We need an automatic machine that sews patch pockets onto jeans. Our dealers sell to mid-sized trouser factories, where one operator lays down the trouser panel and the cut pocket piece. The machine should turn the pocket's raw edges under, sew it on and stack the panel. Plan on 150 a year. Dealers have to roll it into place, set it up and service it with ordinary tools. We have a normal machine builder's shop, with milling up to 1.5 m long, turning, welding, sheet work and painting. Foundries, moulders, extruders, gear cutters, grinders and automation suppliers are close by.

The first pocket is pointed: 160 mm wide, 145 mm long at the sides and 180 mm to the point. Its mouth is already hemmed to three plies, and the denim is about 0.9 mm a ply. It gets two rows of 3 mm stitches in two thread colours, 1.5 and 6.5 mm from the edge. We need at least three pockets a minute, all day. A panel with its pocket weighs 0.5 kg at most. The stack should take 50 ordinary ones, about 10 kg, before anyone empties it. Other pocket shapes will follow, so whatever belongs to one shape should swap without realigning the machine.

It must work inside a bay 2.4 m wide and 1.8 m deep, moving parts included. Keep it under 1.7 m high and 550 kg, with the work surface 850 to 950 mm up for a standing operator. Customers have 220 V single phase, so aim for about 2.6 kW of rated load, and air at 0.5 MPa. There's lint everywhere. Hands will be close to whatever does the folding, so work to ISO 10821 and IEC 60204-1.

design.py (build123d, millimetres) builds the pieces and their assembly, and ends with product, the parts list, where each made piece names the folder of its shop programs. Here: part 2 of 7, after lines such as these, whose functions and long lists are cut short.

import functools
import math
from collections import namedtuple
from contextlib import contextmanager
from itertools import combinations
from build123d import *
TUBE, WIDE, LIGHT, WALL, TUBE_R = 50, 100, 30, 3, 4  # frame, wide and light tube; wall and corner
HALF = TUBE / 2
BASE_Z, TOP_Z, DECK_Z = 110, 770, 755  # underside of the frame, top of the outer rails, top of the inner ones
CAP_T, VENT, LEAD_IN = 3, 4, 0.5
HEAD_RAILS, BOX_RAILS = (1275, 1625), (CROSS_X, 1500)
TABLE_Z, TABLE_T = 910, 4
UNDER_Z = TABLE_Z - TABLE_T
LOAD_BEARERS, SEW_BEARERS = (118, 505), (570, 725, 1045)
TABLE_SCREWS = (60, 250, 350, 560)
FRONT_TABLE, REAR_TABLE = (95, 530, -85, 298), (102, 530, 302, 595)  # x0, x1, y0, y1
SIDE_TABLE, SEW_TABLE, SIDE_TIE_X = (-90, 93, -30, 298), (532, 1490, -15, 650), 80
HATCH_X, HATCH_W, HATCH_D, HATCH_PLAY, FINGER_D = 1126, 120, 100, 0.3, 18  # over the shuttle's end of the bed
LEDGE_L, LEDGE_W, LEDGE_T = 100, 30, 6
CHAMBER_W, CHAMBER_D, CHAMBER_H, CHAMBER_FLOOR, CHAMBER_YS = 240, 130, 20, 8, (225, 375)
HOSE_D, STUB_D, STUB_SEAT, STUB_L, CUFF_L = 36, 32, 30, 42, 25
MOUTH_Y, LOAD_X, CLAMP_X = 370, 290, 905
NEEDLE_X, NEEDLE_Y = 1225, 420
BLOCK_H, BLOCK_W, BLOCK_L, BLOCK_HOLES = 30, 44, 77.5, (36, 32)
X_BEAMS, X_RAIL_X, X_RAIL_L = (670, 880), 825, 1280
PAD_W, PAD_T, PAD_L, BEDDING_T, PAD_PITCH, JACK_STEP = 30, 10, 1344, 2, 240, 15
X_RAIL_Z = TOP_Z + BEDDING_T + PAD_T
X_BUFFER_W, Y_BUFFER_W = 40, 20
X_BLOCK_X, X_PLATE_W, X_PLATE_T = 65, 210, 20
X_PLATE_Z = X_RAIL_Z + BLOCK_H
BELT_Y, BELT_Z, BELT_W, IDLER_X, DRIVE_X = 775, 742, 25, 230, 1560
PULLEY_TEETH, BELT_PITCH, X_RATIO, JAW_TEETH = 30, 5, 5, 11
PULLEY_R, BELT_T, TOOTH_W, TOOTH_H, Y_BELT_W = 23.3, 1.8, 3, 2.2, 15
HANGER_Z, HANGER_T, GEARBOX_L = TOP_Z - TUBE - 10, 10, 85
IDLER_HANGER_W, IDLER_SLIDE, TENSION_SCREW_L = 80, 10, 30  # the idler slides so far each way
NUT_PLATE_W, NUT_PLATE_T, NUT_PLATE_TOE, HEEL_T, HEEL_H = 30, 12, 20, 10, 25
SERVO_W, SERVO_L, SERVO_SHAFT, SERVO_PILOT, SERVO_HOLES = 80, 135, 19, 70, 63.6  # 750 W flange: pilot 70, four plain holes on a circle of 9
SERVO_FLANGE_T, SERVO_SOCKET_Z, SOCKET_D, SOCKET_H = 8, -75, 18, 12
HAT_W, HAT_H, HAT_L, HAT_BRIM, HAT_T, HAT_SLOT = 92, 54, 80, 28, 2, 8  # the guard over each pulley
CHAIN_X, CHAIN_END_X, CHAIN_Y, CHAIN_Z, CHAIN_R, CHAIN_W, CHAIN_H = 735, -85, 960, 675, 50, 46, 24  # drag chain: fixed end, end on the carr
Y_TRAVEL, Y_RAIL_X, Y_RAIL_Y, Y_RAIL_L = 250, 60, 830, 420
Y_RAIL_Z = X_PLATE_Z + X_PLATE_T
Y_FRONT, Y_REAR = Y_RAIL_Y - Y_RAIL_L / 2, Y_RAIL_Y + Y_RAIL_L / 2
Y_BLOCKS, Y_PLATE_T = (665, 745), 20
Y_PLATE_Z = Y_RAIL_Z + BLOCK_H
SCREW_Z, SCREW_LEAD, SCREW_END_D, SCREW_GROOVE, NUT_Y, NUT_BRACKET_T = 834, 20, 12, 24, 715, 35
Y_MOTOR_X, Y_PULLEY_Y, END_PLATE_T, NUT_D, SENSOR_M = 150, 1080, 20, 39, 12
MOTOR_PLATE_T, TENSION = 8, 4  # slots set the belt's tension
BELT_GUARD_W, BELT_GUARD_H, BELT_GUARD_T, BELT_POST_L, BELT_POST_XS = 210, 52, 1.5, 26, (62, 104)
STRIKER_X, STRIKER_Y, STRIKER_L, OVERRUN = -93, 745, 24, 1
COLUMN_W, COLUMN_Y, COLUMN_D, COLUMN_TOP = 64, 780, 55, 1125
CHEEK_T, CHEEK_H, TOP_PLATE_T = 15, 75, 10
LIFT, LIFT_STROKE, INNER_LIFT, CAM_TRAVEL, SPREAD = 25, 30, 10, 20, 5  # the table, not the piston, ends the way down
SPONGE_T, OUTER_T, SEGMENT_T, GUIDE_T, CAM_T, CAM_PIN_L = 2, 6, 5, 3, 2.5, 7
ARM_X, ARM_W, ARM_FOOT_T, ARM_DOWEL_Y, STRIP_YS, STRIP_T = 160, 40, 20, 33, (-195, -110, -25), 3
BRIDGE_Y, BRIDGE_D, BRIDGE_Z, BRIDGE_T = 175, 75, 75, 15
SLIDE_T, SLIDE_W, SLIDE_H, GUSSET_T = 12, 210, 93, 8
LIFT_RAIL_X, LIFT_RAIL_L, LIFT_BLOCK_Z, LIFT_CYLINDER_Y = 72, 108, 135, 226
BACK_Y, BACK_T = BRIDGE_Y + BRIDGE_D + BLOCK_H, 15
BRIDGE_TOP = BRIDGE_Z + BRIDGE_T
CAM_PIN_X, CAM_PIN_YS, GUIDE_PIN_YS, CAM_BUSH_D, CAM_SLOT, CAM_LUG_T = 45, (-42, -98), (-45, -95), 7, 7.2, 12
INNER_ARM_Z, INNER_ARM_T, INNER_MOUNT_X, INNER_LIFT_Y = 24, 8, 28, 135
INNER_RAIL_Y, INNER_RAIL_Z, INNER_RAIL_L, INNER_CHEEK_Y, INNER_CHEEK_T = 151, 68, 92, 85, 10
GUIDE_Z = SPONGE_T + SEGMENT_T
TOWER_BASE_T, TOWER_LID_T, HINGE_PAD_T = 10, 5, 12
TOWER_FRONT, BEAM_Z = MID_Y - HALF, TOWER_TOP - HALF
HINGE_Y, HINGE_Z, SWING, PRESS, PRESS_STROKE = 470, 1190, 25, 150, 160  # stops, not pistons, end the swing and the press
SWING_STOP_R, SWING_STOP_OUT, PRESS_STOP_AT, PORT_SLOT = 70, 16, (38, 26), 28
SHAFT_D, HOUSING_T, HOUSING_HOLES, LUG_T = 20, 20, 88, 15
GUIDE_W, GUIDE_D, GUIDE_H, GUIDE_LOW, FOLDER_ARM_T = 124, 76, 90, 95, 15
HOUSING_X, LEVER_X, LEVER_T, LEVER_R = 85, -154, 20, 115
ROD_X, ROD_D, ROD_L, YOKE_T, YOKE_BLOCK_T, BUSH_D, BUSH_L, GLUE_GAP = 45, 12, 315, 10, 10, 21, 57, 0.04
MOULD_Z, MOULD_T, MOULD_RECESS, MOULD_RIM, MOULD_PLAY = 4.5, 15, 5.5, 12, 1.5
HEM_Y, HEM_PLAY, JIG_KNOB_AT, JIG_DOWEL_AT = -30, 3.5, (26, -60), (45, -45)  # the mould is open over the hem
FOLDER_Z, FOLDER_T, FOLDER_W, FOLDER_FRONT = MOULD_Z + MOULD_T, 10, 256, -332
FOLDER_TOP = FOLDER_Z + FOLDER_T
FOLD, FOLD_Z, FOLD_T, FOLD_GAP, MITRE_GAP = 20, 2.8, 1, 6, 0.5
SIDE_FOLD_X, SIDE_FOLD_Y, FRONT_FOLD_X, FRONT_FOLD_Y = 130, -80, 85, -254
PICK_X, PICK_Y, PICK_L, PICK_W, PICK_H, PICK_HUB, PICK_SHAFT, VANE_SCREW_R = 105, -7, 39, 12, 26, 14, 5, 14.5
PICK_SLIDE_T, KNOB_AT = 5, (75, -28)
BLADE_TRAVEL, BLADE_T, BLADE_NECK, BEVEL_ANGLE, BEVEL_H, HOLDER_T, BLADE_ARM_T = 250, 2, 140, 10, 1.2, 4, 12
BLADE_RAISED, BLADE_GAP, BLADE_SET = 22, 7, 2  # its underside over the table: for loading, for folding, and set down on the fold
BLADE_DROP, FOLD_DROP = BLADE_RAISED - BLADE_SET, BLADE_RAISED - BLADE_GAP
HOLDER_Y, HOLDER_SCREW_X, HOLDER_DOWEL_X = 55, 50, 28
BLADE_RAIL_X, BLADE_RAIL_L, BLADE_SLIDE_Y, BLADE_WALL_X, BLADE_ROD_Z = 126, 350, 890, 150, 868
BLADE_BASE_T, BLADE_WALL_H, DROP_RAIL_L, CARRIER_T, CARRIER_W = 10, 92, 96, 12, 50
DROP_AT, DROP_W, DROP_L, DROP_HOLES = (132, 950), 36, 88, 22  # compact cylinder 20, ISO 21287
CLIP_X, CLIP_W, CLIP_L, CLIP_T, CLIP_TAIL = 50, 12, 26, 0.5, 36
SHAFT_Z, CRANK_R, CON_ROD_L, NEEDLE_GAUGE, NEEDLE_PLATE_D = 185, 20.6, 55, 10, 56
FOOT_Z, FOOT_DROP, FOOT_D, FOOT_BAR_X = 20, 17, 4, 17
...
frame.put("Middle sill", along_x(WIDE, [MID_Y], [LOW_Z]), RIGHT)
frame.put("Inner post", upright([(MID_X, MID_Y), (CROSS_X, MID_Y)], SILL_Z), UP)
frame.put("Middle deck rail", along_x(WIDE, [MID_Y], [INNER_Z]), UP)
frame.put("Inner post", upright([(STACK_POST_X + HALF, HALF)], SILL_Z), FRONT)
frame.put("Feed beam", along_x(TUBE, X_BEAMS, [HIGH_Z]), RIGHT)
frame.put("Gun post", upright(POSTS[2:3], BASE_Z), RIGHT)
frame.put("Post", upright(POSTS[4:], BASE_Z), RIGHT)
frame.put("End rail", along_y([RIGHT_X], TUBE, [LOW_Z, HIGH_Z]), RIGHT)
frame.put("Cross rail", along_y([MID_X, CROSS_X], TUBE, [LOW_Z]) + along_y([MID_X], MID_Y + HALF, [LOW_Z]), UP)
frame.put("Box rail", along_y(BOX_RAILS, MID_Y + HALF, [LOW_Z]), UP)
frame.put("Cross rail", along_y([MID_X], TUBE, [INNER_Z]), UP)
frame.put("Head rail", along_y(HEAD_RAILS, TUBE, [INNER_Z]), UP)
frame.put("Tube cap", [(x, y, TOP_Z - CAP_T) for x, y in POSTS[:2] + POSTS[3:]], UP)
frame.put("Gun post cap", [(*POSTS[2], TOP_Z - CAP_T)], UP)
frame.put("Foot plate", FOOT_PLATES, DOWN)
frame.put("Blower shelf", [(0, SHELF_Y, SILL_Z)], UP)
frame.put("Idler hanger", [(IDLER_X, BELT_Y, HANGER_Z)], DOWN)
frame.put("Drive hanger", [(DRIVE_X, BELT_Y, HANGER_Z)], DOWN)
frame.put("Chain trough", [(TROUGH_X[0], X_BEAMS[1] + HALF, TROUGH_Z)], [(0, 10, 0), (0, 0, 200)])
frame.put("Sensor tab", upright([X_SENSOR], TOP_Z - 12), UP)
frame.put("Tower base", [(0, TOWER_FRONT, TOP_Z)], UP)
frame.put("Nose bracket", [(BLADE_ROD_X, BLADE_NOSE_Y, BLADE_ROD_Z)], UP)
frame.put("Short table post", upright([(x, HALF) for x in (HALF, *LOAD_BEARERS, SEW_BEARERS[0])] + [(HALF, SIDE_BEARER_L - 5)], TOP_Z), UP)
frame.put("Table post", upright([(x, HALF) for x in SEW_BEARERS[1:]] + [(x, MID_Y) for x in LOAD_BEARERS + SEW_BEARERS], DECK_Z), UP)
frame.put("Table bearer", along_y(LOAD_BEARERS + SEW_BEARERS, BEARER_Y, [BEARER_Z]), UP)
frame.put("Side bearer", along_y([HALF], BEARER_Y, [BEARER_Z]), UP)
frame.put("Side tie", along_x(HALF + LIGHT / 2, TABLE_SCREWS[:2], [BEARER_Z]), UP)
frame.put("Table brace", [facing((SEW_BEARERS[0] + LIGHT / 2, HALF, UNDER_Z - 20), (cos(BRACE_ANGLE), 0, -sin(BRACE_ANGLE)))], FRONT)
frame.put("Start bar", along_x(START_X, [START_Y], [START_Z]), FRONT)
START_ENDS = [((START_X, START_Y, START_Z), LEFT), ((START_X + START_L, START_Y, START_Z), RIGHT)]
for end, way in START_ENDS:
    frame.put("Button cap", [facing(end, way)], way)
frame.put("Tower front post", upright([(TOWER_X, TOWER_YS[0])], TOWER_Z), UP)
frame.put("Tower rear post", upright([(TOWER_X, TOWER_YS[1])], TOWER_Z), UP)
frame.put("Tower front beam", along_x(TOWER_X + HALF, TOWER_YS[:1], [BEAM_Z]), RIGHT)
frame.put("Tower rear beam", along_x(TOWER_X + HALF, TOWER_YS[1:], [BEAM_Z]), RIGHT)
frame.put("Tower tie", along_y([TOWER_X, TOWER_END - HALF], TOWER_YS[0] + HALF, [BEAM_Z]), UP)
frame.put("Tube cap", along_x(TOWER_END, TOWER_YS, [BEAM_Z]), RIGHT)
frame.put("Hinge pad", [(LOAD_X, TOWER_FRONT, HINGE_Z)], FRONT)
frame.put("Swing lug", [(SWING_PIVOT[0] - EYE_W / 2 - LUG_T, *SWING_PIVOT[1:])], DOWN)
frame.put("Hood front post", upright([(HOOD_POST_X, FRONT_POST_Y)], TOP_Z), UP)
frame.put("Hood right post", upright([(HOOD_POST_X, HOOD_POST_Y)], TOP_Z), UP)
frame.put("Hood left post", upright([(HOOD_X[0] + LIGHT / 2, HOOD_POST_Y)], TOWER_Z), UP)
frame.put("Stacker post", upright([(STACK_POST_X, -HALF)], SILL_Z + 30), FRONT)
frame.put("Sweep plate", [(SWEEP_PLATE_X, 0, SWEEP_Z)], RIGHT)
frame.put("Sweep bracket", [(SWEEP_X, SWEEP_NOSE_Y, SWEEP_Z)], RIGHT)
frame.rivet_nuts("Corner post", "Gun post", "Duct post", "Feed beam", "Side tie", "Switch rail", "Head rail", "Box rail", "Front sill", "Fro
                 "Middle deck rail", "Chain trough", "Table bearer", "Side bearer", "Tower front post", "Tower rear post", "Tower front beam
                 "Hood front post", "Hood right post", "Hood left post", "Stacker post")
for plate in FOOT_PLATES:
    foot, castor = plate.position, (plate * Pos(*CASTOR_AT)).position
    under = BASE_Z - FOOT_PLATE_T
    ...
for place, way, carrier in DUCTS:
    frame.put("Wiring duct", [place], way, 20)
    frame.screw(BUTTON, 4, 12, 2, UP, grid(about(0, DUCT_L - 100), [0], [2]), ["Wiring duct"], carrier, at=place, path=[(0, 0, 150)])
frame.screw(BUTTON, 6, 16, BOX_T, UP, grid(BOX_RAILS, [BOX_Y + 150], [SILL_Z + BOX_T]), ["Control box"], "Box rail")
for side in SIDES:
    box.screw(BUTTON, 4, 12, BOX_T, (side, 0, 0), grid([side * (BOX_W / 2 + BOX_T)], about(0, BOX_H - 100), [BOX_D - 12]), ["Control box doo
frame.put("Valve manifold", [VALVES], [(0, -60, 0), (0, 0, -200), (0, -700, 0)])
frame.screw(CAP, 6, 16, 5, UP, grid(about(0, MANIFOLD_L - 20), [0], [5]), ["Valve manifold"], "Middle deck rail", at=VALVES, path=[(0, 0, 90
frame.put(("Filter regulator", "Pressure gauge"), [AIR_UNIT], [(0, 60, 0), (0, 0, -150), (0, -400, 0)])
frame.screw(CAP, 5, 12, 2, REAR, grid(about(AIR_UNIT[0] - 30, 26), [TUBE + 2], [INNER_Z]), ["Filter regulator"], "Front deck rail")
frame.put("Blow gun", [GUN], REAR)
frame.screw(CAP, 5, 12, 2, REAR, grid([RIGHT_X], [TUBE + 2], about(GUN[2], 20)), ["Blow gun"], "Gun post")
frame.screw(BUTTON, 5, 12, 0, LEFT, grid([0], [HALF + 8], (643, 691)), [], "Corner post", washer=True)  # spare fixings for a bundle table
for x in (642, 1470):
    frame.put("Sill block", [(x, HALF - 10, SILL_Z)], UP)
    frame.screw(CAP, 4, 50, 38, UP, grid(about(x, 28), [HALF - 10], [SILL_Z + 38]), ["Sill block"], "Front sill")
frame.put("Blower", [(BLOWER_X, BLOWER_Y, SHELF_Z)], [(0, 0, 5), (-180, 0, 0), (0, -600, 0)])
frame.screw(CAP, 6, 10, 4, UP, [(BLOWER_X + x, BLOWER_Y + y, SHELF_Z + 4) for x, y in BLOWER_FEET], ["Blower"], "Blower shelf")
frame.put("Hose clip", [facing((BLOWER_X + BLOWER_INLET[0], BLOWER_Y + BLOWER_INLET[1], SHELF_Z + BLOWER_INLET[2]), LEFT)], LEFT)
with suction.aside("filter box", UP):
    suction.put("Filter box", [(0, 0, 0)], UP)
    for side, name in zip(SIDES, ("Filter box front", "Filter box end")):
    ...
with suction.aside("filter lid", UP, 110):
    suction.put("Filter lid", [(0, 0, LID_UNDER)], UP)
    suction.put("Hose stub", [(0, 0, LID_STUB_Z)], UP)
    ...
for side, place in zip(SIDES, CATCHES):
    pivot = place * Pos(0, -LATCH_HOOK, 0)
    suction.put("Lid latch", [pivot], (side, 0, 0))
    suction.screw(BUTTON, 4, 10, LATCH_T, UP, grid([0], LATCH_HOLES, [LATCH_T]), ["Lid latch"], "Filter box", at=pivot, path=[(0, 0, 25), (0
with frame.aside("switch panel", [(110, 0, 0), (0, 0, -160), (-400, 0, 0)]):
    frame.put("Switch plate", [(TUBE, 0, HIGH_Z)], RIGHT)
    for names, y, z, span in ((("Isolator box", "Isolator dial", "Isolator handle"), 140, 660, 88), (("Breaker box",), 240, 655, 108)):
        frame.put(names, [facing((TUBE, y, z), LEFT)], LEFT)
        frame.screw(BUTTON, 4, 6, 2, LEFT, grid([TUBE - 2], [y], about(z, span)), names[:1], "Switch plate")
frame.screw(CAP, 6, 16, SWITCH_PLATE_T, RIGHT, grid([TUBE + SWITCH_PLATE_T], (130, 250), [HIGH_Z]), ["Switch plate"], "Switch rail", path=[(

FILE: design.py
for end, way in START_ENDS:
    frame.put(("Start button", "Start button cap"), [facing(end, way) * Pos(0, 0, CAP_T)], way)
    frame.put("Button nut", [facing(end, -Vector(way))], [(-way[0] * HAND_HOLE_AT, 0, 0), (0, 0, -41), (0, -80, 0)])
frame.put("Lead bush", [facing((START_X + START_L / 2, START_Y + HALF, START_Z), REAR)], REAR, 20)
PLUG_AT = (380, 1050, 28)
frame.put("Mains plug", [facing(PLUG_AT, RIGHT)], REAR)
frame.put(("Pedal base", "Pedal tread"), [Pos(520, -215, 0) * Rot(Z=-20)], UP)

# ---------------------------------------------------------------- Feed X

PAD_SCREWS = [(k - 2.5) * PAD_PITCH for k in range(6)]
for y in X_BEAMS:  # each pad is levelled on its jack screws and bedded in epoxy, as the frame is too long for the mill
    pad = Pos(X_RAIL_X, y, X_RAIL_Z)
    with frame.aside(f"rail pad at {y}", [(0, 0, 30), (0, 500, 0)]):
        frame.put("Rail pad", [pad], UP)
        frame.screw(SET, 6, 10, 0, UP, [(x + JACK_STEP, 0, 10 - PAD_T - BEDDING_T) for x in PAD_SCREWS], [], "Rail pad", at=pad)
    frame.screw(FLAT, 5, 25, PAD_T + BEDDING_T, UP, grid(PAD_SCREWS, [0], [0]), ["Rail pad", "Pad bedding"], "Feed beam", at=pad)
    frame.put("Pad bedding", [(X_RAIL_X, y, TOP_Z)], UP, in_place="poured")
    lay_rail(frame, "X rail", X_RAIL_L, Pos(X_RAIL_X, y, X_RAIL_Z), "Rail pad", UP, [(0, 0, 60), (0, 500, 0)])
X_BLOCKS = [Pos(x, y, X_RAIL_Z) for y in X_BEAMS for x in (-X_BLOCK_X, X_BLOCK_X)]
x_carriage.put("Rail block", X_BLOCKS, RIGHT, 700)
for side in SIDES:
    for y in X_BEAMS:
        fix_buffer(frame, "End buffer", Pos(X_RAIL_X + side * X_RAIL_L / 2, y, X_RAIL_Z) * Rot(Z=90 - 90 * side), 25, "Rail pad")
frame.put("Home switch", [(*X_SENSOR, X_PLATE_Z - SENSOR_GAP)], UP)
frame.put("Switch nut", [(*X_SENSOR, TOP_Z - 6)], UP)

GEARBOX = Pos(DRIVE_X, BELT_Y, HANGER_Z)
X_MOTOR = GEARBOX * Pos(0, 0, -GEARBOX_L)
SERVO_SCREWS = grid(about(0, SERVO_HOLES), about(0, SERVO_HOLES), [0])
frame.step([frame.copy("Gearbox case", GEARBOX), x_pulley.copy("Gearbox output", GEARBOX), frame.copy("X servo stator", X_MOTOR), x_rotor.copy("X servo rotor", X_MOTOR)], DOWN, 70)
frame.screw(CAP, 5, 20, HANGER_T, UP, SERVO_SCREWS, ["Drive hanger"], "Gearbox case", at=GEARBOX * Pos(0, 0, HANGER_T))
GEARBOX_KEY_AT = key_place(LONG_KEY, SERVO_SHAFT, BELT_Z - HANGER_Z)
x_pulley.put(LONG_KEY.name, [GEARBOX * GEARBOX_KEY_AT], RIGHT, 20)
IDLER = (IDLER_X, BELT_Y, BELT_Z)
BELT_BACK_Y, CLAMP_BLOCK_X, JAW_L = BELT_Y - PULLEY_R - BELT_T, 77.5, JAW_TEETH * BELT_PITCH
with frame.aside("X belt", [(0, 0, 110), (0, 500, 0)]):
    x_pulley.put("X drive pulley", [(DRIVE_X, BELT_Y, BELT_Z)], UP)
    frame.step([frame.copy("Idler sleeve", IDLER), x_idler.copy("Idler wheel", IDLER)], UP, 60)
    frame.put("X belt", [IDLER], UP, in_place="wound")  # both belts are endless, and are laid over their slackened pulleys
    x_carriage.put("Belt block", [(CLAMP_BLOCK_X, BELT_BACK_Y, BELT_Z)], FRONT)
    x_carriage.put("Belt jaw", [(CLAMP_BLOCK_X, BELT_BACK_Y + BELT_T, BELT_Z)], DOWN)
    x_carriage.screw(CAP, 5, 16, 6 + BELT_T, REAR, grid(about(CLAMP_BLOCK_X, JAW_L - 20), [BELT_BACK_Y + BELT_T + 6], about(BELT_Z, 36)), ["Belt jaw"], "Belt block")
x_pulley.screw(SET, 5, 6, 0, LEFT, [(DRIVE_X - 15.5, BELT_Y, BELT_Z + 21)], [], "X drive pulley")
frame.put("Idler nut plate", [(IDLER_X, BELT_Y, HANGER_Z - NUT_PLATE_T)], DOWN)
frame.screw(LOCKED, 10, 60, 49, UP, [(IDLER_X, BELT_Y, HANGER_Z + 49)], [], "Idler nut plate", path=[(0, 0, 150), (0, 500, 0)])
frame.screw(CAP, 6, TENSION_SCREW_L, TENSION_SCREW_L - HEEL_T - IDLER_SLIDE, LEFT, [(IDLER_X - IDLER_HANGER_W / 2 - TENSION_SCREW_L, BELT_Y, HANGER_Z + HANGER_T / 2)], [], "Idler nut plate")
for x, turn, hanger in ((IDLER_X, 180, "Idler hanger"), (DRIVE_X, 0, "Drive hanger")):
    guard = Pos(x, BELT_Y, HANGER_Z + HANGER_T) * Rot(Z=turn)
    frame.put("Pulley guard", [guard], [(0, 0, 120), (0, 500, 0)])
    frame.screw(BUTTON, 5, 10, HAT_T, UP, grid([0], about(0, HAT_W + HAT_BRIM), [HAT_T]), ["Pulley guard"], hanger, at=guard)
CHAIN_SCREWS = grid([0], about(0, 20), [3])
frame.put("Chain end", [(CHAIN_X, CHAIN_Y, TROUGH_Z)], UP, 150)
frame.screw(BUTTON, 5, 12, 3, UP, CHAIN_SCREWS, ["Chain end"], "Chain trough", at=Pos(CHAIN_X, CHAIN_Y, TROUGH_Z))

CHAIN_END = Pos(CHAIN_END_X, CHAIN_Y, CHAIN_Z + 2 * CHAIN_R + CHAIN_H / 2) * Rot(X=180)
CHAIN_POST_H = X_PLATE_Z - CHAIN_END.position.Z
with x_carriage.aside("X plate", UP, 120):
    x_carriage.put("X plate", [(0, Y_RAIL_Y, X_PLATE_Z)], UP)
    x_carriage.put("Chain post", [CHAIN_END], DOWN)
    x_carriage.put("Chain end", [CHAIN_END], DOWN)
    x_carriage.screw(BUTTON, 5, 35, 3 + CHAIN_POST_H, UP, CHAIN_SCREWS, ["Chain end", "Chain post"], "X plate", at=CHAIN_END)
for place in X_BLOCKS:
    x_carriage.screw(CAP, 5, 16, 11, UP, block_holes(11), ["X plate"], "Rail block", sunk=9, at=place)
x_carriage.screw(CAP, 6, 25, 13, UP, grid(about(CLAMP_BLOCK_X, 28), [BELT_BACK_Y - 10], [Y_RAIL_Z - 7]), ["X plate"], "Belt block", sunk=7)

# ---------------------------------------------------------------- Feed Y

Y_SENSOR = (92, BELT_Y)
for side in SIDES:
    lay_rail(x_carriage, "Y rail", Y_RAIL_L, Pos(side * Y_RAIL_X, Y_RAIL_Y, Y_RAIL_Z) * Rot(Z=90), "X plate", UP)
Y_CARRIAGE_BLOCKS = [Pos(side * Y_RAIL_X, y, Y_RAIL_Z) * Rot(Z=90) for side in SIDES for y in Y_BLOCKS]
y_carriage.put("Rail block", Y_CARRIAGE_BLOCKS, REAR, 430)
x_carriage.put("Home switch", [(*Y_SENSOR, Y_PLATE_Z - SENSOR_GAP)], UP)
x_carriage.put("Switch nut", [(*Y_SENSOR, Y_RAIL_Z)], UP)
for side, y in zip(SIDES, about(STRIKER_Y + Y_TRAVEL / 2, Y_TRAVEL + STRIKER_L + 2 * OVERRUN)):
    fix_buffer(x_carriage, "Y buffer", Pos((Y_BUFFER_W - X_PLATE_W) / 2, y, Y_RAIL_Z) * Rot(Z=90 * side), 30, "X plate")
NUT_SCREWS = [(25 * cos(turn), NUT_Y + 10, SCREW_Z + 25 * sin(turn)) for turn in (30, 150, 210, 330)]
MOTOR_PLATE_Y = Y_REAR + END_PLATE_T
RETAINER_Y = MOTOR_PLATE_Y + THRUST_PROUD
THRUST_Y = RETAINER_Y - 2 * THRUST_BEARING.width
Y_SCREW_END = facing((0, THRUST_Y, SCREW_Z), REAR)
with x_carriage.aside("ball screw", UP):
    y_screw.step([y_screw.copy("Ball screw", Y_SCREW_END), y_carriage.copy("Ball nut", facing((0, NUT_Y, SCREW_Z), REAR))], UP, 60)
    y_carriage.put("Nut bracket", [(0, NUT_Y, SCREW_Z)], FRONT, 130)
    y_carriage.screw(CAP, 5, 20, 10, REAR, NUT_SCREWS, ["Ball nut"], "Nut bracket")
    x_carriage.put("Rear bearing plate", [(0, Y_REAR, SCREW_Z)], REAR)
    for name, y, way in (("Thrust", THRUST_Y, REAR), ("Thrust", THRUST_Y + THRUST_BEARING.width, REAR), ("Screw", Y_FRONT - 9, FRONT)):
        place = facing((0, y, SCREW_Z), REAR)
        x_carriage.step([x_carriage.copy(f"{name} bearing outer ring", place), y_screw.copy(f"{name} bearing inner ring", place)], way, 60)
    y_screw.put("Bearing lock nut", [facing((0, RETAINER_Y, SCREW_Z), REAR)], REAR)
    x_carriage.put("Bearing retainer", [(0, RETAINER_Y, SCREW_Z)], REAR)
    x_carriage.screw(CAP, 4, 12, 3 + THRUST_PROUD, REAR, grid(about(0, 42), [RETAINER_Y + 3], about(SCREW_Z, 28)), ["Bearing retainer"], "Rear bearing plate")
x_carriage.screw(CAP, 6, 30, END_PLATE_T, REAR, grid(about(0, 76), [MOTOR_PLATE_Y], [X_PLATE_Z + 10]), ["Rear bearing plate"], "X plate")
x_carriage.put("Front bearing plate", [(0, Y_FRONT, SCREW_Z)], [(0, -15, 0), (0, 0, 100)])
x_carriage.screw(CAP, 6, 20, 8, FRONT, grid(about(0, 60), [Y_FRONT - 8], [X_PLATE_Z + 10]), ["Front bearing plate"], "X plate", sunk=7)
Y_MOTOR = facing((Y_MOTOR_X, MOTOR_PLATE_Y, SCREW_Z), REAR)
MOTOR_PLATE_SCREWS, MOTOR_PLATE_END = ((66, 12), (88, -12)), MOTOR_PLATE_Y + MOTOR_PLATE_T
with x_carriage.aside("Y motor", REAR, 160):
    x_carriage.put("Y motor plate", [(Y_MOTOR_X, MOTOR_PLATE_Y, SCREW_Z)], REAR)
    x_carriage.step([x_carriage.copy("Y servo stator", Y_MOTOR), y_rotor.copy("Y servo rotor", Y_MOTOR)], FRONT, 60)
    x_carriage.screw(CAP, 5, 16, SERVO_FLANGE_T, DOWN, SERVO_SCREWS, ["Y servo stator"], "Y motor plate", at=Y_MOTOR * Pos(0, 0, -SERVO_FLANGE_T))
x_carriage.screw(BUTTON, 6, 20, MOTOR_PLATE_T, REAR, [(x, MOTOR_PLATE_END, SCREW_Z + z) for x, z in MOTOR_PLATE_SCREWS], [], "Rear bearing plate")
SCREW_KEY_AT, MOTOR_KEY_AT = key_place(SCREW_KEY, SCREW_END_D, 37), key_place(HUB_KEY, SERVO_SHAFT, Y_PULLEY_Y - MOTOR_PLATE_Y)
y_screw.put(SCREW_KEY.name, [Y_SCREW_END * SCREW_KEY_AT], LEFT, 20)
y_rotor.put(HUB_KEY.name, [Y_MOTOR * MOTOR_KEY_AT], LEFT, 20)
y_screw.put("Screw pulley", [facing((0, Y_PULLEY_Y, SCREW_Z), REAR)], REAR)
y_rotor.put("Motor pulley", [facing((Y_MOTOR_X, Y_PULLEY_Y, SCREW_Z), REAR)], REAR)
y_screw.screw(SET, 5, 8, 0, UP, [(0, Y_PULLEY_Y, SCREW_Z + SCREW_END_D / 2 + 8)], [], "Screw pulley", path=[(0, 0, 30)])  # both end well under the teeth
y_rotor.screw(SET, 5, 5, 0, UP, [(Y_MOTOR_X, Y_PULLEY_Y, SCREW_Z + SERVO_SHAFT / 2 + 5)], [], "Motor pulley", path=[(0, 0, 30)])
x_carriage.put("Y belt", [facing((Y_MOTOR_X / 2, Y_PULLEY_Y, SCREW_Z), REAR)], REAR, in_place="wound")
BELT_POSTS, BELT_GUARD_Y = grid(BELT_POST_XS, [MOTOR_PLATE_END], [SCREW_Z]), MOTOR_PLATE_END + BELT_POST_L + BELT_GUARD_T
x_carriage.put("Guard standoff", [facing(spot, REAR) for spot in BELT_POSTS], REAR)
x_carriage.put("Belt guard", [facing((Y_MOTOR_X / 2, BELT_GUARD_Y, SCREW_Z), FRONT)], REAR)
x_carriage.screw(BUTTON, 4, 8, BELT_GUARD_T, REAR, [(x, BELT_GUARD_Y, z) for x, _, z in BELT_POSTS], ["Belt guard"], "Guard standoff")

COLUMN_Z = Y_PLATE_Z + Y_PLATE_T
COLUMN_DOWELS, DOWEL_OUT = about(0, 36), 5
with y_carriage.aside("column", UP):
    y_carriage.put("Column", [(0, COLUMN_Y + COLUMN_D / 2, COLUMN_Z)], UP)
    y_carriage.dowels(grid(COLUMN_DOWELS, [COLUMN_Y + COLUMN_D / 2], [COLUMN_Z - DOWEL_OUT]), DOWN)
    y_carriage.put("Y plate", [(0, COLUMN_Y, Y_PLATE_Z)], DOWN)
    y_carriage.screw(CAP, 8, 25, 11, DOWN, grid(about(0, 40), about(COLUMN_Y + COLUMN_D / 2, 31), [Y_PLATE_Z + 9]), ["Y plate"], "Column", sunk=9)
    y_carriage.put("Y striker", [(STRIKER_X, STRIKER_Y, Y_PLATE_Z)], DOWN)
    y_carriage.screw(CAP, 5, 30, Y_PLATE_T, UP, grid([STRIKER_X], about(STRIKER_Y, 12), [COLUMN_Z]), ["Y plate"], "Y striker")
for place in Y_CARRIAGE_BLOCKS:
    y_carriage.screw(CAP, 5, 16, 11, UP, block_holes(11), ["Y plate"], "Rail block", sunk=9, at=place)
y_carriage.screw(CAP, 6, 25, 13, UP, grid(about(0, 52), [NUT_Y - NUT_BRACKET_T + 8], [COLUMN_Z - 7]), ["Y plate"], "Nut bracket", sunk=7)

# ---------------------------------------------------------------- Centre blade

BLADE_BLOCK = Pos(BLADE_RAIL_X, BLADE_SLIDE_Y, TOWER_Z) * Rot(Z=90)
BLADE_BASE_Z = TOWER_Z + BLOCK_H
BLADE_DECK_Z, BLADE_ARM_Z = BLADE_BASE_Z + BLADE_BASE_T, TABLE_Z + BLADE_RAISED + BLADE_T + HOLDER_T
DROP_RAIL = Pos(BLADE_WALL_X, BLADE_SLIDE_Y, BLADE_DECK_Z + DROP_RAIL_L / 2 + 0.5) * Rot(Y=-90)
DROP_BLOCK = DROP_RAIL * Pos(BLADE_DROP / 2 + 1, 0, 0)
CARRIER_X = BLADE_WALL_X - BLOCK_H - CARRIER_T / 2
blade_carrier = Link(blade.name)
lay_rail(frame, "Blade rail", BLADE_RAIL_L, BLADE_BLOCK * Pos(-BLADE_TRAVEL / 2 + 5, 0, 0), "Tower base", UP, [(0, 0, 40), (600, 0, 0)])
BLADE_NOSE = facing((BLADE_ROD_X, BLADE_NOSE_Y, BLADE_ROD_Z), REAR)
frame.cylinder("Blade cylinder", blade_slide, BLADE_NOSE, BLADE_TRAVEL, FRONT, 320)
frame.put("Nose nut", [BLADE_NOSE * Pos(0, 0, 8)], REAR, 320)
blade_slide.put("Blade rod joint", [facing((BLADE_ROD_X, BLADE_SLIDE_Y - 40 - FLOAT_L, BLADE_ROD_Z), REAR)], REAR)
blade_slide.put("Rail block", [BLADE_BLOCK], REAR, 100)
with blade_slide.aside("blade slide", [(0, 80, 0), (0, 0, 200)]):
    blade_slide.put("Blade slide base", [(BLADE_RAIL_X, BLADE_SLIDE_Y, BLADE_BASE_Z)], UP)
    blade_slide.put("Blade slide wall", [(BLADE_WALL_X, BLADE_SLIDE_Y, BLADE_DECK_Z)], UP)
    blade_slide.screw(FLAT, 5, 20, BLADE_BASE_T, DOWN, grid([BLADE_ROD_X], about(BLADE_SLIDE_Y, 30), [BLADE_BASE_Z]), ["Blade slide base"], "Blade slide wall")
    blade_slide.cylinder("Drop cylinder", blade, Pos(*DROP_AT, BLADE_DECK_Z + DROP_L), BLADE_DROP, UP)
    blade_slide.screw(FLAT, 5, 20, BLADE_BASE_T, DOWN, grid(about(DROP_AT[0], DROP_HOLES), about(DROP_AT[1], DROP_HOLES), [BLADE_BASE_Z]), ["Blade slide base"], "Drop cylinder body")
blade_slide.screw(CAP, 5, 10, 5, UP, block_holes(5), ["Blade slide base"], "Rail block", sunk=5, at=BLADE_BLOCK)
lay_rail(blade_slide, "Drop rail", DROP_RAIL_L, DROP_RAIL, "Blade slide wall", LEFT)
blade_carrier.put("Rail block", [DROP_BLOCK], UP, 100)
blade_carrier.put("Blade carrier", [(CARRIER_X, BLADE_SLIDE_Y, BLADE_ARM_Z)], LEFT)
blade_carrier.screw(CAP, 5, 12, CARRIER_T - 5, UP, block_holes(CARRIER_T - 5), ["Blade carrier"], "Rail block", sunk=5, at=DROP_BLOCK)
blade_carrier.put("Rod nut", [(*DROP_AT, BLADE_ARM_Z - 4)], UP)

# ---------------------------------------------------------------- Sewing head and tables

HEAD_PLATE_Z = DECK_Z + HEAD_PLATE_T
SPACER_H = TABLE_Z + BED_Z - HEAD_PLATE_Z
HEAD_SOCKETS = [(605, 78, 50), (500, 85, 40), (460, 85, 40)]  # motor, signals and air
HEAD_FITTINGS = {
    "Head face plate": [(0, 0, 0)], "Head motor cover": [(0, 0, 0)], "Head motor stator": [facing((528, 0, SHAFT_Z), RIGHT)], "Needle plate": [(0, 0, -TABLE_T)],
    "Thread tension": [facing(spot, FRONT) for spot in ((56, -50, 134), (62, -50, 207))], "Take-up guard": [(0, 0, 0)], "Presser cylinder": [(FOOT_BAR_X, 0, 0)],
    "Head plug": [facing(spot, way) for spot, way in (((88, -50, 226), FRONT), ((248, -50, 158), FRONT), ((-30, -6, 94), LEFT), ((345, -32, 24), LEFT), ((345, -36, 6), LEFT),
                  ((450, -95, -28), FRONT), ((470, -95, -28), FRONT), ((478, -95, -48), FRONT), ((259, -230, -79), FRONT), ((62, -26, 250), UP), ((28, -24, 250), UP))],
    "Head screw": [facing((-27, y, 228), LEFT) for y in about(0, 48)] + [facing((462, -85, 141), FRONT), facing((80, -50, 200), FRONT)],
    "Arm thread guide": [facing(spot, FRONT) for spot in ((290, -60, 208), (253, -60, 176))], "Winder lever": [(515, 0, 252)],
    "Head socket": [facing(spot, REAR) for spot in HEAD_SOCKETS],
    "Oil window": [facing((462, -85, 112), FRONT)], "Stitch counter window": [facing((138, -50, 203), FRONT)],
    "Thread guide": [(x, y, 250) for x, y in ((110, -10), (150, -10))] + [(480, 0, 252)], "Presser screw": [(4, 16, 250)]}
frame.put("Head plate", [(*HEAD_PLATE[::2], DECK_Z)], UP)
frame.screw(CAP, 6, 25, HEAD_PLATE_T, UP, grid(HEAD_RAILS, (HEAD_PLATE[2] + 20, HEAD_PLATE[3] - 30), [HEAD_PLATE_Z]), ["Head plate"], "Head rail")
for x in HEAD_RAILS:  # the push screws set the needle over the seam
    y = HEAD_PLATE[2] - JACK_GAP - JACK_D / 2
    frame.put("Head jack", [(x, y, DECK_Z)], UP)
    frame.screw(CAP, 5, 25, JACK_H, UP, grid(about(x, JACK_W - 14), [y], [DECK_Z + JACK_H]), ["Head jack"], "Head rail")
    frame.screw(CAP, 6, 25, 25 - JACK_D - JACK_GAP, FRONT, [(x, HEAD_PLATE[2] - 25, DECK_Z + 7)], [], "Head jack")
head.put("Head spacer", [(x, y, BED_Z - SPACER_H - SPIGOT_L) for x, y in BED_FEET], UP)
head.step([head.copy("Head casting", (0, 0, 0)), *[head.copy(name, place) for name, places in HEAD_FITTINGS.items() for place in places],
           main_shaft.copy("Main shaft", facing((0, 0, SHAFT_Z), RIGHT)), con_rod.copy("Connecting rod", (0, 0, SHAFT_Z + CRANK_R)),
           crosshead.copy("Needle crosshead", (0, 0, SHAFT_Z + CRANK_R - CON_ROD_L)), selector.copy("Needle frame", (0, 0, 0)),
           head.copy("Needle frame cylinder", (0, 0, 0)), *[bar.copy("Needle bar", (0, y, 0)) for y, bar in needle_bars.items()],
           take_up.copy("Take-up lever", (0, TAKE_UP_Y, SHAFT_Z)), presser.copy("Presser foot", (0, 0, FOOT_Z))], UP, 450)
head.screw(CAP, 8, 45, HEAD_PLATE_T + SPACER_H, DOWN, [(x, y, DECK_Z - TABLE_Z) for x, y in BED_FEET], [], "Head casting", washer=True)

with frame.aside("sewing table", [(0, 0, 7), (0, -700, 0)]):
    frame.put("Sewing table", [(SEW_TABLE[0], SEW_TABLE[2], UNDER_Z)], UP)
    frame.put("Hatch ledge", [Pos(HATCH_X, NEEDLE_Y + side * HATCH_D / 2, UNDER_Z) * Rot(Z=90 - 90 * side) for side in SIDES], DOWN)
    frame.screw(FLAT, 4, 10, TABLE_T, UP, grid(about(HATCH_X, LEDGE_L - 30), about(NEEDLE_Y, HATCH_D + 20), [TABLE_Z]), ["Sewing table"], "Hatch ledge")
frame.screw(FLAT, 4, 16, TABLE_T, UP, grid(SEW_BEARERS, TABLE_SCREWS, [TABLE_Z]), ["Sewing table"], "Table bearer")
head.screw(FLAT, 4, 12, TABLE_T, UP, [(x, y, 0) for x, y in BED_SCREWS], ["Sewing table"], "Head casting")
frame.put("Bobbin hatch", [(HATCH_X, NEEDLE_Y, UNDER_Z)], UP, 20)

for name, sides, y, rows in (("Rear loading table", REAR_TABLE, CHAMBER_YS[1], TABLE_SCREWS[2:]), ("Front loading table", FRONT_TABLE, CHAMBER_YS[0], TABLE_SCREWS[:2])):
    with frame.aside(name.lower(), UP, 80):
        frame.put("Suction chamber", [(LOAD_X, y, UNDER_Z - CHAMBER_H)], UP)
        stub = facing((LOAD_X, y, UNDER_Z - CHAMBER_H + CHAMBER_FLOOR), DOWN)
        frame.put("Hose stub", [stub], DOWN)
        frame.put("Hose clip", [stub * Pos(0, 0, STUB_L)], DOWN)
        frame.put(name, [(LOAD_X, y, UNDER_Z)], UP)
        frame.screw(FLAT, 4, 12, TABLE_T, UP, grid(about(LOAD_X, CHAMBER_W - 12), about(y, CHAMBER_D - 12), [TABLE_Z]), [name], "Suction chamber")
        if sides is FRONT_TABLE:
            frame.put("Table edge bar", [facing((x, sides[2], UNDER_Z - 10), REAR) for x in (sides[0] + 5, sides[1] - 5)], DOWN)
            frame.screw(FLAT, 4, 12, TABLE_T, UP, grid((sides[0] + 5, sides[1] - 5), (sides[2] + 15, sides[2] + 75), [TABLE_Z]), [name], "Table edge bar")
    frame.screw(FLAT, 4, 16, TABLE_T, UP, grid(LOAD_BEARERS, rows, [TABLE_Z]), [name], "Table bearer")
STOP_BOX = (-58, 75, UNDER_Z)
with frame.aside("side table", UP):
    frame.put("Side table", [(SIDE_TABLE[0], SIDE_TABLE[2], UNDER_Z)], UP)
    frame.step([frame.copy("Stop station box", STOP_BOX), frame.copy("Stop station button", facing((STOP_BOX[0] - 27, STOP_BOX[1], UNDER_Z - 34), LEFT))], DOWN, 60)
    frame.screw(FLAT, 4, 10, TABLE_T, UP, grid([STOP_BOX[0]], about(STOP_BOX[1], 100), [TABLE_Z]), ["Side table"], "Stop station box")
frame.screw(FLAT, 4, 16, TABLE_T, UP, grid([HALF], TABLE_SCREWS[:2], [TABLE_Z]), ["Side table"], "Side bearer")
frame.screw(FLAT, 4, 16, TABLE_T, UP, grid([SIDE_TIE_X], TABLE_SCREWS[:2], [TABLE_Z]), ["Side table"], "Side tie")

HOLDER_TOP = BLADE_T + HOLDER_T
with blade.aside("blade arm", UP):
    blade.put("Blade arm", [(0, 0, HOLDER_TOP)], UP)
    blade.dowels(grid(about(0, 2 * HOLDER_DOWEL_X), [HOLDER_Y], [BLADE_T + 0.5]), DOWN)
blade_carrier.screw(CAP, 5, 25, BLADE_ARM_T, UP, grid([CARRIER_X], about(BLADE_SLIDE_Y, 14), [BLADE_ARM_Z + BLADE_ARM_T]), ["Blade arm"], "Blade carrier")
blade_carrier.put("Rod nut", [(*DROP_AT, BLADE_ARM_Z + BLADE_ARM_T)], UP)  # the two nuts set the blade's height to the cloth
with blade.aside("centre blade", [(0, 0, -6), (0, -300, 0)]):  # changed with the pocket's size: two pins, and two screws from above
    blade.put("Centre blade", [(0, 0, 0)], DOWN)
    blade.put("Blade clip", [(side * CLIP_X, 0, BLADE_T) for side in SIDES], UP)
    blade.put("Blade holder", [(0, HOLDER_Y, BLADE_T)], UP)
blade.screw(FLAT, 5, 16, BLADE_ARM_T, UP, grid(about(0, 2 * HOLDER_SCREW_X), [HOLDER_Y], [HOLDER_TOP + BLADE_ARM_T]), ["Blade arm"], "Blade holder")

# ---------------------------------------------------------------- Transfer clamp

STAND_TOP = COLUMN_TOP - TABLE_Z
CHEEK_X, CHEEK_END = (COLUMN_W + CHEEK_T) / 2, COLUMN_Y + COLUMN_D - MOUTH_Y
SLIDE_Y = BRIDGE_Y + BRIDGE_D - SLIDE_T
GUSSET_X = (SLIDE_W - GUSSET_T) / 2
LIFT_RAILS = [Pos(side * LIFT_RAIL_X, BACK_Y, LIFT_BLOCK_Z) * Rot(X=90) * Rot(Z=90) for side in SIDES]
LIFT_CYLINDER = facing((0, LIFT_CYLINDER_Y, STAND_TOP - COMPACT_BASE - LIFT_STROKE), DOWN)
LUG_H = STAND_TOP - COMPACT_BASE - LIFT_STROKE - LIFT - COMPACT_NOSE - BRIDGE_TOP
COMPACT_SCREWS = grid(about(0, COMPACT_HOLES), about(0, COMPACT_HOLES), [0])
INNER_ARM_TOP = INNER_ARM_Z + INNER_ARM_T
INNER_CYLINDER = facing((0, INNER_LIFT_Y, INNER_ARM_TOP + 1 + TWIN_SHORT.plate + INNER_LIFT), DOWN)
CAM_CYLINDER = facing((0, CAM_LUG_T / 2 + 1 + TWIN_16.plate + CAM_TRAVEL, INNER_ARM_TOP), FRONT)
CAM_Z, PLATE_TOP = GUIDE_Z + GUIDE_T, SPONGE_T + OUTER_T
INNER_RAIL = Pos(TWIN_SHORT.width / 2, INNER_RAIL_Y, INNER_RAIL_Z) * Rot(Y=90)
INNER_BLOCK = INNER_RAIL * Pos(INNER_LIFT / 2, 0, 0)
INNER_CHEEK_X = TWIN_SHORT.width / 2 + BLOCK_H

for side in SIDES:
    lift_stand.put("Arm cheek", [(side * CHEEK_X, BACK_Y + BACK_T, STAND_TOP - CHEEK_H)], (side, 0, 0))
    lift_stand.screw(CAP, 6, 25, CHEEK_T, (side, 0, 0), grid([side * (CHEEK_X + CHEEK_T / 2)], about(CHEEK_END - COLUMN_D / 2, 30), about(STAND_TOP - CHEEK_H / 2 - 4, 40)),
            ["Arm cheek"], "Column")
lift_stand.put("Lift back plate", [(0, BACK_Y, LIFT_BLOCK_Z)], FRONT)
lift_stand.screw(CAP, 6, 25, BACK_T, FRONT, grid(about(0, 2 * CHEEK_X), [BACK_Y], (155, 190)), ["Lift back plate"], "Arm cheek")
for place in LIFT_RAILS:
    lay_rail(lift_stand, "Lift rail", LIFT_RAIL_L, place * Pos(14, 0, 0), "Lift back plate", FRONT)
outer_clamp.put("Rail block", LIFT_RAILS, UP, 120)
with outer_clamp.aside("clamp", FRONT, 100):
    outer_clamp.put("Clamp bridge", [(0, BRIDGE_Y, BRIDGE_Z)], UP)
    outer_clamp.put("Lift slide plate", [(0, SLIDE_Y, BRIDGE_TOP)], UP)
    outer_clamp.screw(CAP, 6, 25, BRIDGE_T, DOWN, grid((-72, -34, 34, 72), [SLIDE_Y + SLIDE_T / 2], [BRIDGE_Z]), ["Clamp bridge"], "Lift slide plate")
    outer_clamp.put("Lift gusset", [(side * GUSSET_X, SLIDE_Y, BRIDGE_TOP) for side in SIDES], UP, 100)
    outer_clamp.screw(CAP, 4, 25, BRIDGE_T, DOWN, grid(about(0, 2 * GUSSET_X), [SLIDE_Y - 24], [BRIDGE_Z]), ["Clamp bridge"], "Lift gusset")
    outer_clamp.screw(CAP, 4, 20, SLIDE_T, REAR, grid(about(0, 2 * GUSSET_X), [SLIDE_Y + SLIDE_T], about(BRIDGE_TOP + 40, 30)), ["Lift slide plate"], "Lift gusset")
    outer_clamp.put("Lift lug", [(0, LIFT_CYLINDER_Y, BRIDGE_TOP)], UP)
    lift_stand.cylinder("Lift cylinder", outer_clamp, LIFT_CYLINDER, LIFT, UP)
    outer_clamp.screw(CAP, 8, 45, BRIDGE_T + LUG_H, DOWN, [(0, LIFT_CYLINDER_Y, BRIDGE_Z)], ["Clamp bridge", "Lift lug"], "Lift cylinder rod")
    outer_clamp.put("Inner lift block", [(0, INNER_LIFT_Y, BRIDGE_Z)], DOWN)
    outer_clamp.screw(CAP, 6, 25, BRIDGE_T, UP, grid(about(0, 32), [BRIDGE_Y + 14], [BRIDGE_TOP]), ["Clamp bridge"], "Inner lift block")
    lay_rail(outer_clamp, "Inner rail", INNER_RAIL_L, INNER_RAIL, "Inner lift block", RIGHT)
    inner_clamp.put("Rail block", [INNER_BLOCK], UP, 100)
    outer_clamp.put("Clamp arm", [(side * ARM_X, 0, PLATE_TOP) for side in SIDES], DOWN)
    outer_clamp.screw(CAP, 6, 25, BRIDGE_T, UP, grid(about(0, 2 * ARM_X), (BRIDGE_Y + 15, BRIDGE_Y + 50), [BRIDGE_TOP]), ["Clamp bridge"], "Clamp arm")
    outer_clamp.dowels(grid(about(0, 2 * ARM_X), [ARM_DOWEL_Y], [PLATE_TOP - DOWEL_OUT]), DOWN)
    outer_clamp.put("Outer clamp plate", [(0, 0, SPONGE_T)], DOWN)  # changed with the pocket's size: two pins, and four screws from above
    outer_clamp.screw(FLAT, 5, 25, ARM_FOOT_T, UP, grid(about(0, 2 * ARM_X), about(ARM_DOWEL_Y, 30), [PLATE_TOP + ARM_FOOT_T]), ["Clamp arm"], "Outer clamp plate")
    outer_clamp.put("Clamp strip", [(side * ARM_X, STRIP_YS[1], PLATE_TOP) for side in SIDES], UP)
    outer_clamp.screw(BUTTON, 4, 8, STRIP_T, UP, grid(about(0, 2 * ARM_X), STRIP_YS[1:], [PLATE_TOP + STRIP_T]), ["Clamp strip"], "Outer clamp plate")
    outer_clamp.put("Strip knob", grid(about(0, 2 * ARM_X), STRIP_YS[:1], [PLATE_TOP + STRIP_T]), UP, 20)
    outer_clamp.put("Outer sponge", [(0, 0, 0)], DOWN)
    with inner_clamp.aside("inner clamp", DOWN, 90):
        inner_clamp.put("Inner guide plate", [(0, 0, GUIDE_Z)], UP)
        inner_clamp.put("Centre segment", [(0, 0, SPONGE_T)], DOWN)
        inner_clamp.screw(FLAT, 3, 8, GUIDE_T, UP, grid([0], (-22, -72, -116), [CAM_Z]), ["Inner guide plate"], "Centre segment")
        with cam.aside("cam plate", UP):
            cam.put("Cam plate", [(0, 0, CAM_Z)], UP)
            cam.put("Cam lug", [(0, -CAM_LUG_T / 2, CAM_Z + CAM_T)], UP)
            cam.screw(FLAT, 3, 10, CAM_T, DOWN, grid(about(0, 10), [0], [CAM_Z]), ["Cam plate"], "Cam lug")
        inner_clamp.put("Cam bush", grid([0], GUIDE_PIN_YS, [GUIDE_Z]), UP, 20)
        inner_clamp.screw(SHOULDER, 4, 11.5, CAM_PIN_L, UP, grid([0], GUIDE_PIN_YS, [GUIDE_Z + CAM_PIN_L]), [], "Centre segment")
        for side, segment in segments.items():
            segment.put("Side segment", [Pos(0, 0, SPONGE_T + SEGMENT_T / 2) * Rot(Y=90 - 90 * side)], DOWN)
            segment.put("Cam bush", grid([side * CAM_PIN_X], CAM_PIN_YS, [GUIDE_Z]), UP, 20)
            segment.screw(SHOULDER, 4, 11.5, CAM_PIN_L, UP, grid([side * CAM_PIN_X], CAM_PIN_YS, [GUIDE_Z + CAM_PIN_L]), [], "Side segment")
            segment.put("Side sponge", [Pos(0, 0, SPONGE_T / 2) * Rot(Y=90 - 90 * side)], DOWN)
        inner_clamp.put("Centre sponge", [(0, 0, 0)], DOWN)
        inner_clamp.put("Inner mount", [(side * INNER_MOUNT_X, 5, CAM_Z) for side in SIDES], REAR)
        inner_clamp.put("Inner arm", [(0, 0, INNER_ARM_Z)], REAR)
        inner_clamp.screw(FLAT, 3, 25, INNER_ARM_TOP - CAM_Z, UP, grid(about(0, 2 * INNER_MOUNT_X), (10.5, 20), [INNER_ARM_TOP]), ["Inner arm", "Inner mount"], "Inner guide plate")
        inner_clamp.cylinder("Cam cylinder", cam, CAM_CYLINDER, CAM_TRAVEL, UP)
        inner_clamp.screw(CAP, 4, 30, TWIN_16.thick, REAR, twin_feet(TWIN_16), ["Cam cylinder body"], "Inner arm", washer=True, at=CAM_CYLINDER)
        cam.screw(CAP, 4, 20, CAM_LUG_T, UP, twin_face(TWIN_16, CAM_TRAVEL, CAM_LUG_T), ["Cam lug"], "Cam cylinder rod", at=CAM_CYLINDER)
        inner_clamp.put("Inner cheek", [(INNER_CHEEK_X, INNER_CHEEK_Y, INNER_ARM_TOP)], UP)
        inner_clamp.screw(FLAT, 5, 20, INNER_ARM_T, DOWN, grid([INNER_CHEEK_X + INNER_CHEEK_T / 2], about(INNER_CHEEK_Y + 20, 24), [INNER_ARM_Z]), ["Inner arm"], "Inner cheek")
        outer_clamp.cylinder("Inner lift cylinder", inner_clamp, INNER_CYLINDER, INNER_LIFT, UP)
        inner_clamp.screw(BUTTON, 4, 16, INNER_ARM_T, UP, twin_face(TWIN_SHORT, INNER_LIFT, INNER_ARM_T), ["Inner arm"], "Inner lift cylinder rod", at=INNER_CYLINDER)
    outer_clamp.screw(CAP, 4, 30, TWIN_SHORT.thick, REAR, twin_feet(TWIN_SHORT), ["Inner lift cylinder body"], "Inner lift block", at=INNER_CYLINDER)
    inner_clamp.screw(CAP, 5, 16, INNER_CHEEK_T, UP, block_holes(INNER_CHEEK_T), ["Inner cheek"], "Rail block", washer=True, at=INNER_BLOCK)
for place in LIFT_RAILS:
    outer_clamp.screw(BUTTON, 5, 18, SLIDE_T, UP, block_holes(SLIDE_T), ["Lift slide plate"], "Rail block", washer=True, at=place)
lift_stand.put("Arm top plate", [(0, CHEEK_END, STAND_TOP)], UP)
lift_stand.screw(CAP, 6, 20, TOP_PLATE_T, UP, grid(about(0, 2 * CHEEK_X), (BACK_Y + 45, CHEEK_END - COLUMN_D / 2), [STAND_TOP + TOP_PLATE_T]), ["Arm top plate"], "Arm cheek")
lift_stand.screw(CAP, 6, 20, TOP_PLATE_T, UP, COMPACT_SCREWS, ["Arm top plate"], "Lift cylinder body", at=Pos(0, LIFT_CYLINDER_Y, STAND_TOP + TOP_PLATE_T))

# ---------------------------------------------------------------- Folder

FOLDER_ARM_X = (GUIDE_W + FOLDER_ARM_T) / 2
KEY_XS = (-FOLDER_ARM_X, FOLDER_ARM_X, LEVER_X + LEVER_T / 2)
ARM_KEY_XS = about(0, GUIDE_W + 2 * FOLDER_ARM_T - LONG_KEY.length)  # each key ends flush with its arm's outer face
GUIDE_FLOOR = GUIDE_LOW + 12
ROD_SPACER_L = GUIDE_FLOOR - COMPACT_NOSE - FOLDER_TOP
PAD_Y = TOWER_FRONT - HINGE_PAD_T
MANIFOLD, PLATE_MANIFOLD_Y = (-GUIDE_W / 2 - FOLDER_ARM_T, -110, 15), -126
SIDE_CYLINDERS = {side: facing((side * SIDE_FOLD_X, SIDE_FOLD_Y, FOLDER_TOP), (side, 0, 0)) for side in SIDES}
FRONT_CYLINDERS = [facing((side * FRONT_FOLD_X, FRONT_FOLD_Y, FOLDER_TOP), REAR) for side in SIDES]
PICK_TOP = FOLDER_TOP + PICK_SLIDE_T
MARKER_XS, MARKER_Z = about(LOAD_X, 100), HINGE_Z - 38

SWING_STOP = facing((LOAD_X + KEY_XS[2], PAD_Y, HINGE_Z - SWING_STOP_R), FRONT)
PRESS_STOP_Z = FOLDER_TOP + ROD_L - PRESS
with frame.aside("folder stop", FRONT):  # sets the mould level with the table
    frame.put("Folder stop", [SWING_STOP * Pos(0, 0, SWING_STOP_OUT - 6.4)], FRONT)
    frame.put("Folder stop nut", [SWING_STOP], REAR)
for x in MARKER_XS:
    frame.put("Laser marker", [(x, PAD_Y, MARKER_Z)], FRONT)
    frame.screw(BUTTON, 4, 10, 2, FRONT, [(x - 14, PAD_Y - 2, MARKER_Z)], ["Laser marker"], "Hinge pad")
with frame.aside("folder", FRONT, 200):
    folder.put("Folder plate", [(0, 0, FOLDER_Z)], UP)
    folder.put("Guide rod", [(side * ROD_X, PRESS_Y, FOLDER_TOP) for side in SIDES], UP)
    folder.screw(CAP, 6, 20, FOLDER_T, DOWN, grid(about(0, 2 * ROD_X), [PRESS_Y], [FOLDER_Z]), ["Folder plate"], "Guide rod")
    folder.dowels(grid(about(0, 2 * JIG_DOWEL_AT[0]), [JIG_DOWEL_AT[1]], [FOLDER_Z - DOWEL_OUT]), DOWN)
    folder.put("Pocket mould", [(0, 0, MOULD_Z)], DOWN)  # changed with the pocket's size, as the folding blades are: two pins, and two knobs from above
    folder.put("Jig knob", grid(about(0, 2 * JIG_KNOB_AT[0]), [JIG_KNOB_AT[1]], [FOLDER_TOP]), UP, 22)
    folder.put("Press rod spacer", [(0, PRESS_Y, FOLDER_TOP)], UP)
    folder.put("Tube manifold", [(0, PLATE_MANIFOLD_Y, FOLDER_TOP)], UP)
    folder.screw(CAP, 4, 30, 22, UP, grid([0], about(PLATE_MANIFOLD_Y, 34), [FOLDER_TOP + 22]), ["Tube manifold"], "Folder plate")
    for place in FRONT_CYLINDERS:
        folder.cylinder("Folding cylinder", front_fold, place, 0, UP)
        folder.screw(CAP, 4, 30, TWIN_16.thick, REAR, twin_feet(TWIN_16), ["Folding cylinder body"], "Folder plate", at=place)
    front_fold.put("Front folding blade", [(0, FRONT_FOLD_Y + 1 + TWIN_16.plate, 0)], DOWN)
    for place in FRONT_CYLINDERS:
        front_fold.screw(BUTTON, 4, 8, FOLD_T, UP, twin_face(TWIN_16, 0, FOLD_T), ["Front folding blade"], "Folding cylinder rod", at=place)
    for side, place in SIDE_CYLINDERS.items():
        folder.cylinder("Folding cylinder", side_folds[side], place, FOLD, UP)
        folder.screw(CAP, 4, 30, TWIN_16.thick, REAR, twin_feet(TWIN_16), ["Folding cylinder body"], "Folder plate", at=place)
    with press_guide.aside("folder arm", UP, 260):
        press_guide.put("Guide block", [(0, PRESS_Y, GUIDE_LOW)], UP)
        press_guide.put("Ball bush", [(side * ROD_X, PRESS_Y, GUIDE_LOW + GUIDE_H - BUSH_L) for side in SIDES], UP)
        press_guide.cylinder("Press cylinder", folder, facing((0, PRESS_Y, GUIDE_FLOOR), DOWN), 0, UP, 100)
        press_guide.screw(CAP, 6, 20, 12, DOWN, COMPACT_SCREWS, ["Guide block"], "Press cylinder body", at=Pos(0, PRESS_Y, GUIDE_LOW))
        for x in about(0, 2 * PRESS_STOP_AT[0]):  # they brake the folder, and set the folding blades' height
            press_guide.put("Press stop", [(x, PRESS_Y + PRESS_STOP_AT[1], PRESS_STOP_Z)], UP)
            press_guide.put("Press stop nut", [(x, PRESS_Y + PRESS_STOP_AT[1], GUIDE_LOW + GUIDE_H)], UP)
        for side in SIDES:
            folder_arm.put("Folder arm", [(side * FOLDER_ARM_X, 0, 0)], (side, 0, 0))
            press_guide.screw(CAP, 6, 25, FOLDER_ARM_T, (side, 0, 0), grid([side * (GUIDE_W / 2 + FOLDER_ARM_T)], about(PRESS_Y, 52), about(GUIDE_LOW + GUIDE_H / 2, 54)),
                    ["Folder arm"], "Guide block")
        with folder_arm.aside("hinge shaft", RIGHT, 280):
            folder_arm.put("Hinge shaft", [(0, 0, 0)], UP)
            folder_arm.put(LONG_KEY.name, [facing((x, SHAFT_D / 2 - LONG_KEY.seat, 0), REAR) for x in ARM_KEY_XS], REAR, 20)
        folder_arm.screw(SET, 5, 14, 0, UP, grid(KEY_XS[:2], [0], [24]), [], "Folder arm")
        for side in SIDES:
            out = (side, 0, 0)
            folder_arm.put("Hinge spacer", [facing((side * (GUIDE_W / 2 + FOLDER_ARM_T), 0, 0), out)], out, 90)
            ring = facing((side * HOUSING_X, 0, 0), out)
            hinge.step([hinge.copy("Hinge bearing outer ring", ring), folder_arm.copy("Hinge bearing inner ring", ring)], out, 90)
            frame.put("Hinge housing", [Pos(LOAD_X + side * HOUSING_X, HINGE_Y, HINGE_Z) * Rot(Y=90 - 90 * side)], out, 90)
        folder_arm.put(LONG_KEY.name, [facing((KEY_XS[2], SHAFT_D / 2 - LONG_KEY.seat, 0), REAR)], REAR, 20)
        folder_arm.put("Swing lever", [(LEVER_X, 0, 0)], LEFT)
        folder_arm.screw(SET, 5, 8, 0, UP, [(KEY_XS[2], 0, SHAFT_D / 2 + 8)], [], "Swing lever")
        folder_arm.put("Tube manifold", [facing(MANIFOLD, LEFT)], LEFT)
        folder_arm.screw(CAP, 4, 30, 22, LEFT, grid([MANIFOLD[0] - 22], [MANIFOLD[1]], about(MANIFOLD[2], 34)), ["Tube manifold"], "Folder arm")
    folder.screw(CAP, 8, 90, FOLDER_T + ROD_SPACER_L, DOWN, [(0, PRESS_Y, FOLDER_Z)], ["Folder plate"], "Press cylinder rod")
    folder.put("Rod yoke", [(0, PRESS_Y, FOLDER_TOP + ROD_L)], UP)
    folder.put("Yoke block", grid(about(0, 2 * ROD_X), [PRESS_Y], [FOLDER_TOP + ROD_L + YOKE_T]), UP)
    folder.screw(CAP, 6, 30, YOKE_T + YOKE_BLOCK_T, UP, grid(about(0, 2 * ROD_X), [PRESS_Y], [FOLDER_TOP + ROD_L + YOKE_T + YOKE_BLOCK_T]), ["Rod yoke", "Yoke block"], "Guide rod")
    for side, place in SIDE_CYLINDERS.items():
        side_folds[side].put("Side folding blade", [Rot(Z=90 - 90 * side) * Pos(SIDE_FOLD_X + 1 + TWIN_16.plate + FOLD, side * SIDE_FOLD_Y, 0)], (side, 0, 0))
        side_folds[side].screw(BUTTON, 4, 8, FOLD_T, UP, twin_face(TWIN_16, FOLD, FOLD_T), ["Side folding blade"], "Folding cylinder rod", at=place)
        spot = (side * PICK_X, PICK_Y)
        with folder.aside(picks[side].name, REAR):
            folder.put("Pick slide", [Pos(*spot, FOLDER_TOP + PICK_SLIDE_T / 2) * Rot(Y=90 - 90 * side)], UP)
            folder.cylinder("Pick actuator", picks[side], Pos(*spot, PICK_TOP), 0, UP)
            folder.screw(CAP, 3, 10, PICK_SLIDE_T, DOWN, [(spot[0] + VANE_SCREW_R * cos(turn), PICK_Y + VANE_SCREW_R * sin(turn), FOLDER_TOP) for turn in (30, 150, 270)], ["Pick slide"], "Pick actuator body")
            with picks[side].aside(f"{picks[side].name} and hub", DOWN):
                picks[side].put("Corner pick", [(*spot, FOLD_Z)], UP)
                picks[side].put("Pick hub", [(*spot, FOLD_Z + FOLD_T)], UP)
            picks[side].screw(SET, 3, 4, 0, REAR, [(spot[0], PICK_Y + PICK_SHAFT / 2 + 4, FOLD_Z + PICK_H - 4)], [], "Pick hub")
        folder.put("Pick knob", [(side * KNOB_AT[0], KNOB_AT[1], PICK_TOP)], [(0, 0, 20), (0, 60, 0)])
for z, rise in zip(about(HINGE_Z, HOUSING_HOLES), (-50, 80)):
    frame.screw(CAP, 8, 30, 20, FRONT, grid(about(LOAD_X, 2 * HOUSING_X + HOUSING_T), [PAD_Y - 20], [z]), [], "Hinge pad", washer=True,
                path=[(0, -32, 0), (0, 0, rise), (0, 700, 0)])

SWING_NOSE = facing((SWING_PIVOT[0], SWING_PIVOT[1] - EYE_NECK - SWING_CYLINDER.length, SWING_PIVOT[2]), FRONT)
with frame.aside("swing cylinder", DOWN):
    swing_barrel.cylinder("Swing cylinder", swing_rod, SWING_NOSE, SWING_CYLINDER.stroke, UP)
    swing_rod.put("Swing rod eye", [facing(LEVER_PIN, FRONT)], FRONT)
frame.screw(SHOULDER, 8, 29, EYE_W, RIGHT, [(SWING_PIVOT[0] + EYE_W / 2, *SWING_PIVOT[1:])], [], "Swing lug")
Link(folder_arm.name).screw(SHOULDER, 8, 29, EYE_W, LEFT, [(LEVER_PIN[0] - EYE_W / 2, *LEVER_PIN[1:])], [], "Swing lever")

# ---------------------------------------------------------------- Stacker

UPRIGHT_Z, UPRIGHT_L = 240, 535
CLAMP_BAR_X = STACK_X - LUG_T - PIVOT_L / 2
CRANK_PIN = (CLAMP_BAR_X + (CRANK_T + EYE_W) / 2, PIVOT_Y + STACK_CRANK[0], PIVOT_Z + STACK_CRANK[1])
STACK_SPAN = EYE_NECK + STACK_CYLINDER.length + STACK_CYLINDER.reach + STACK_OUT + EYE_REACH
STACK_PIVOT = (CRANK_PIN[0], STACK_LUG_Y, CRANK_PIN[2] + math.sqrt(STACK_SPAN ** 2 - (CRANK_PIN[1] - STACK_LUG_Y) ** 2))
STACK_WAY = tuple((Vector(CRANK_PIN) - STACK_PIVOT).normalized())
PLATE_Y = -TUBE - STACK_PLATE_T
SWEEP_BLOCK_Y = 15
LOWER_REST_Z, LOWER_REST_L = 462, 395
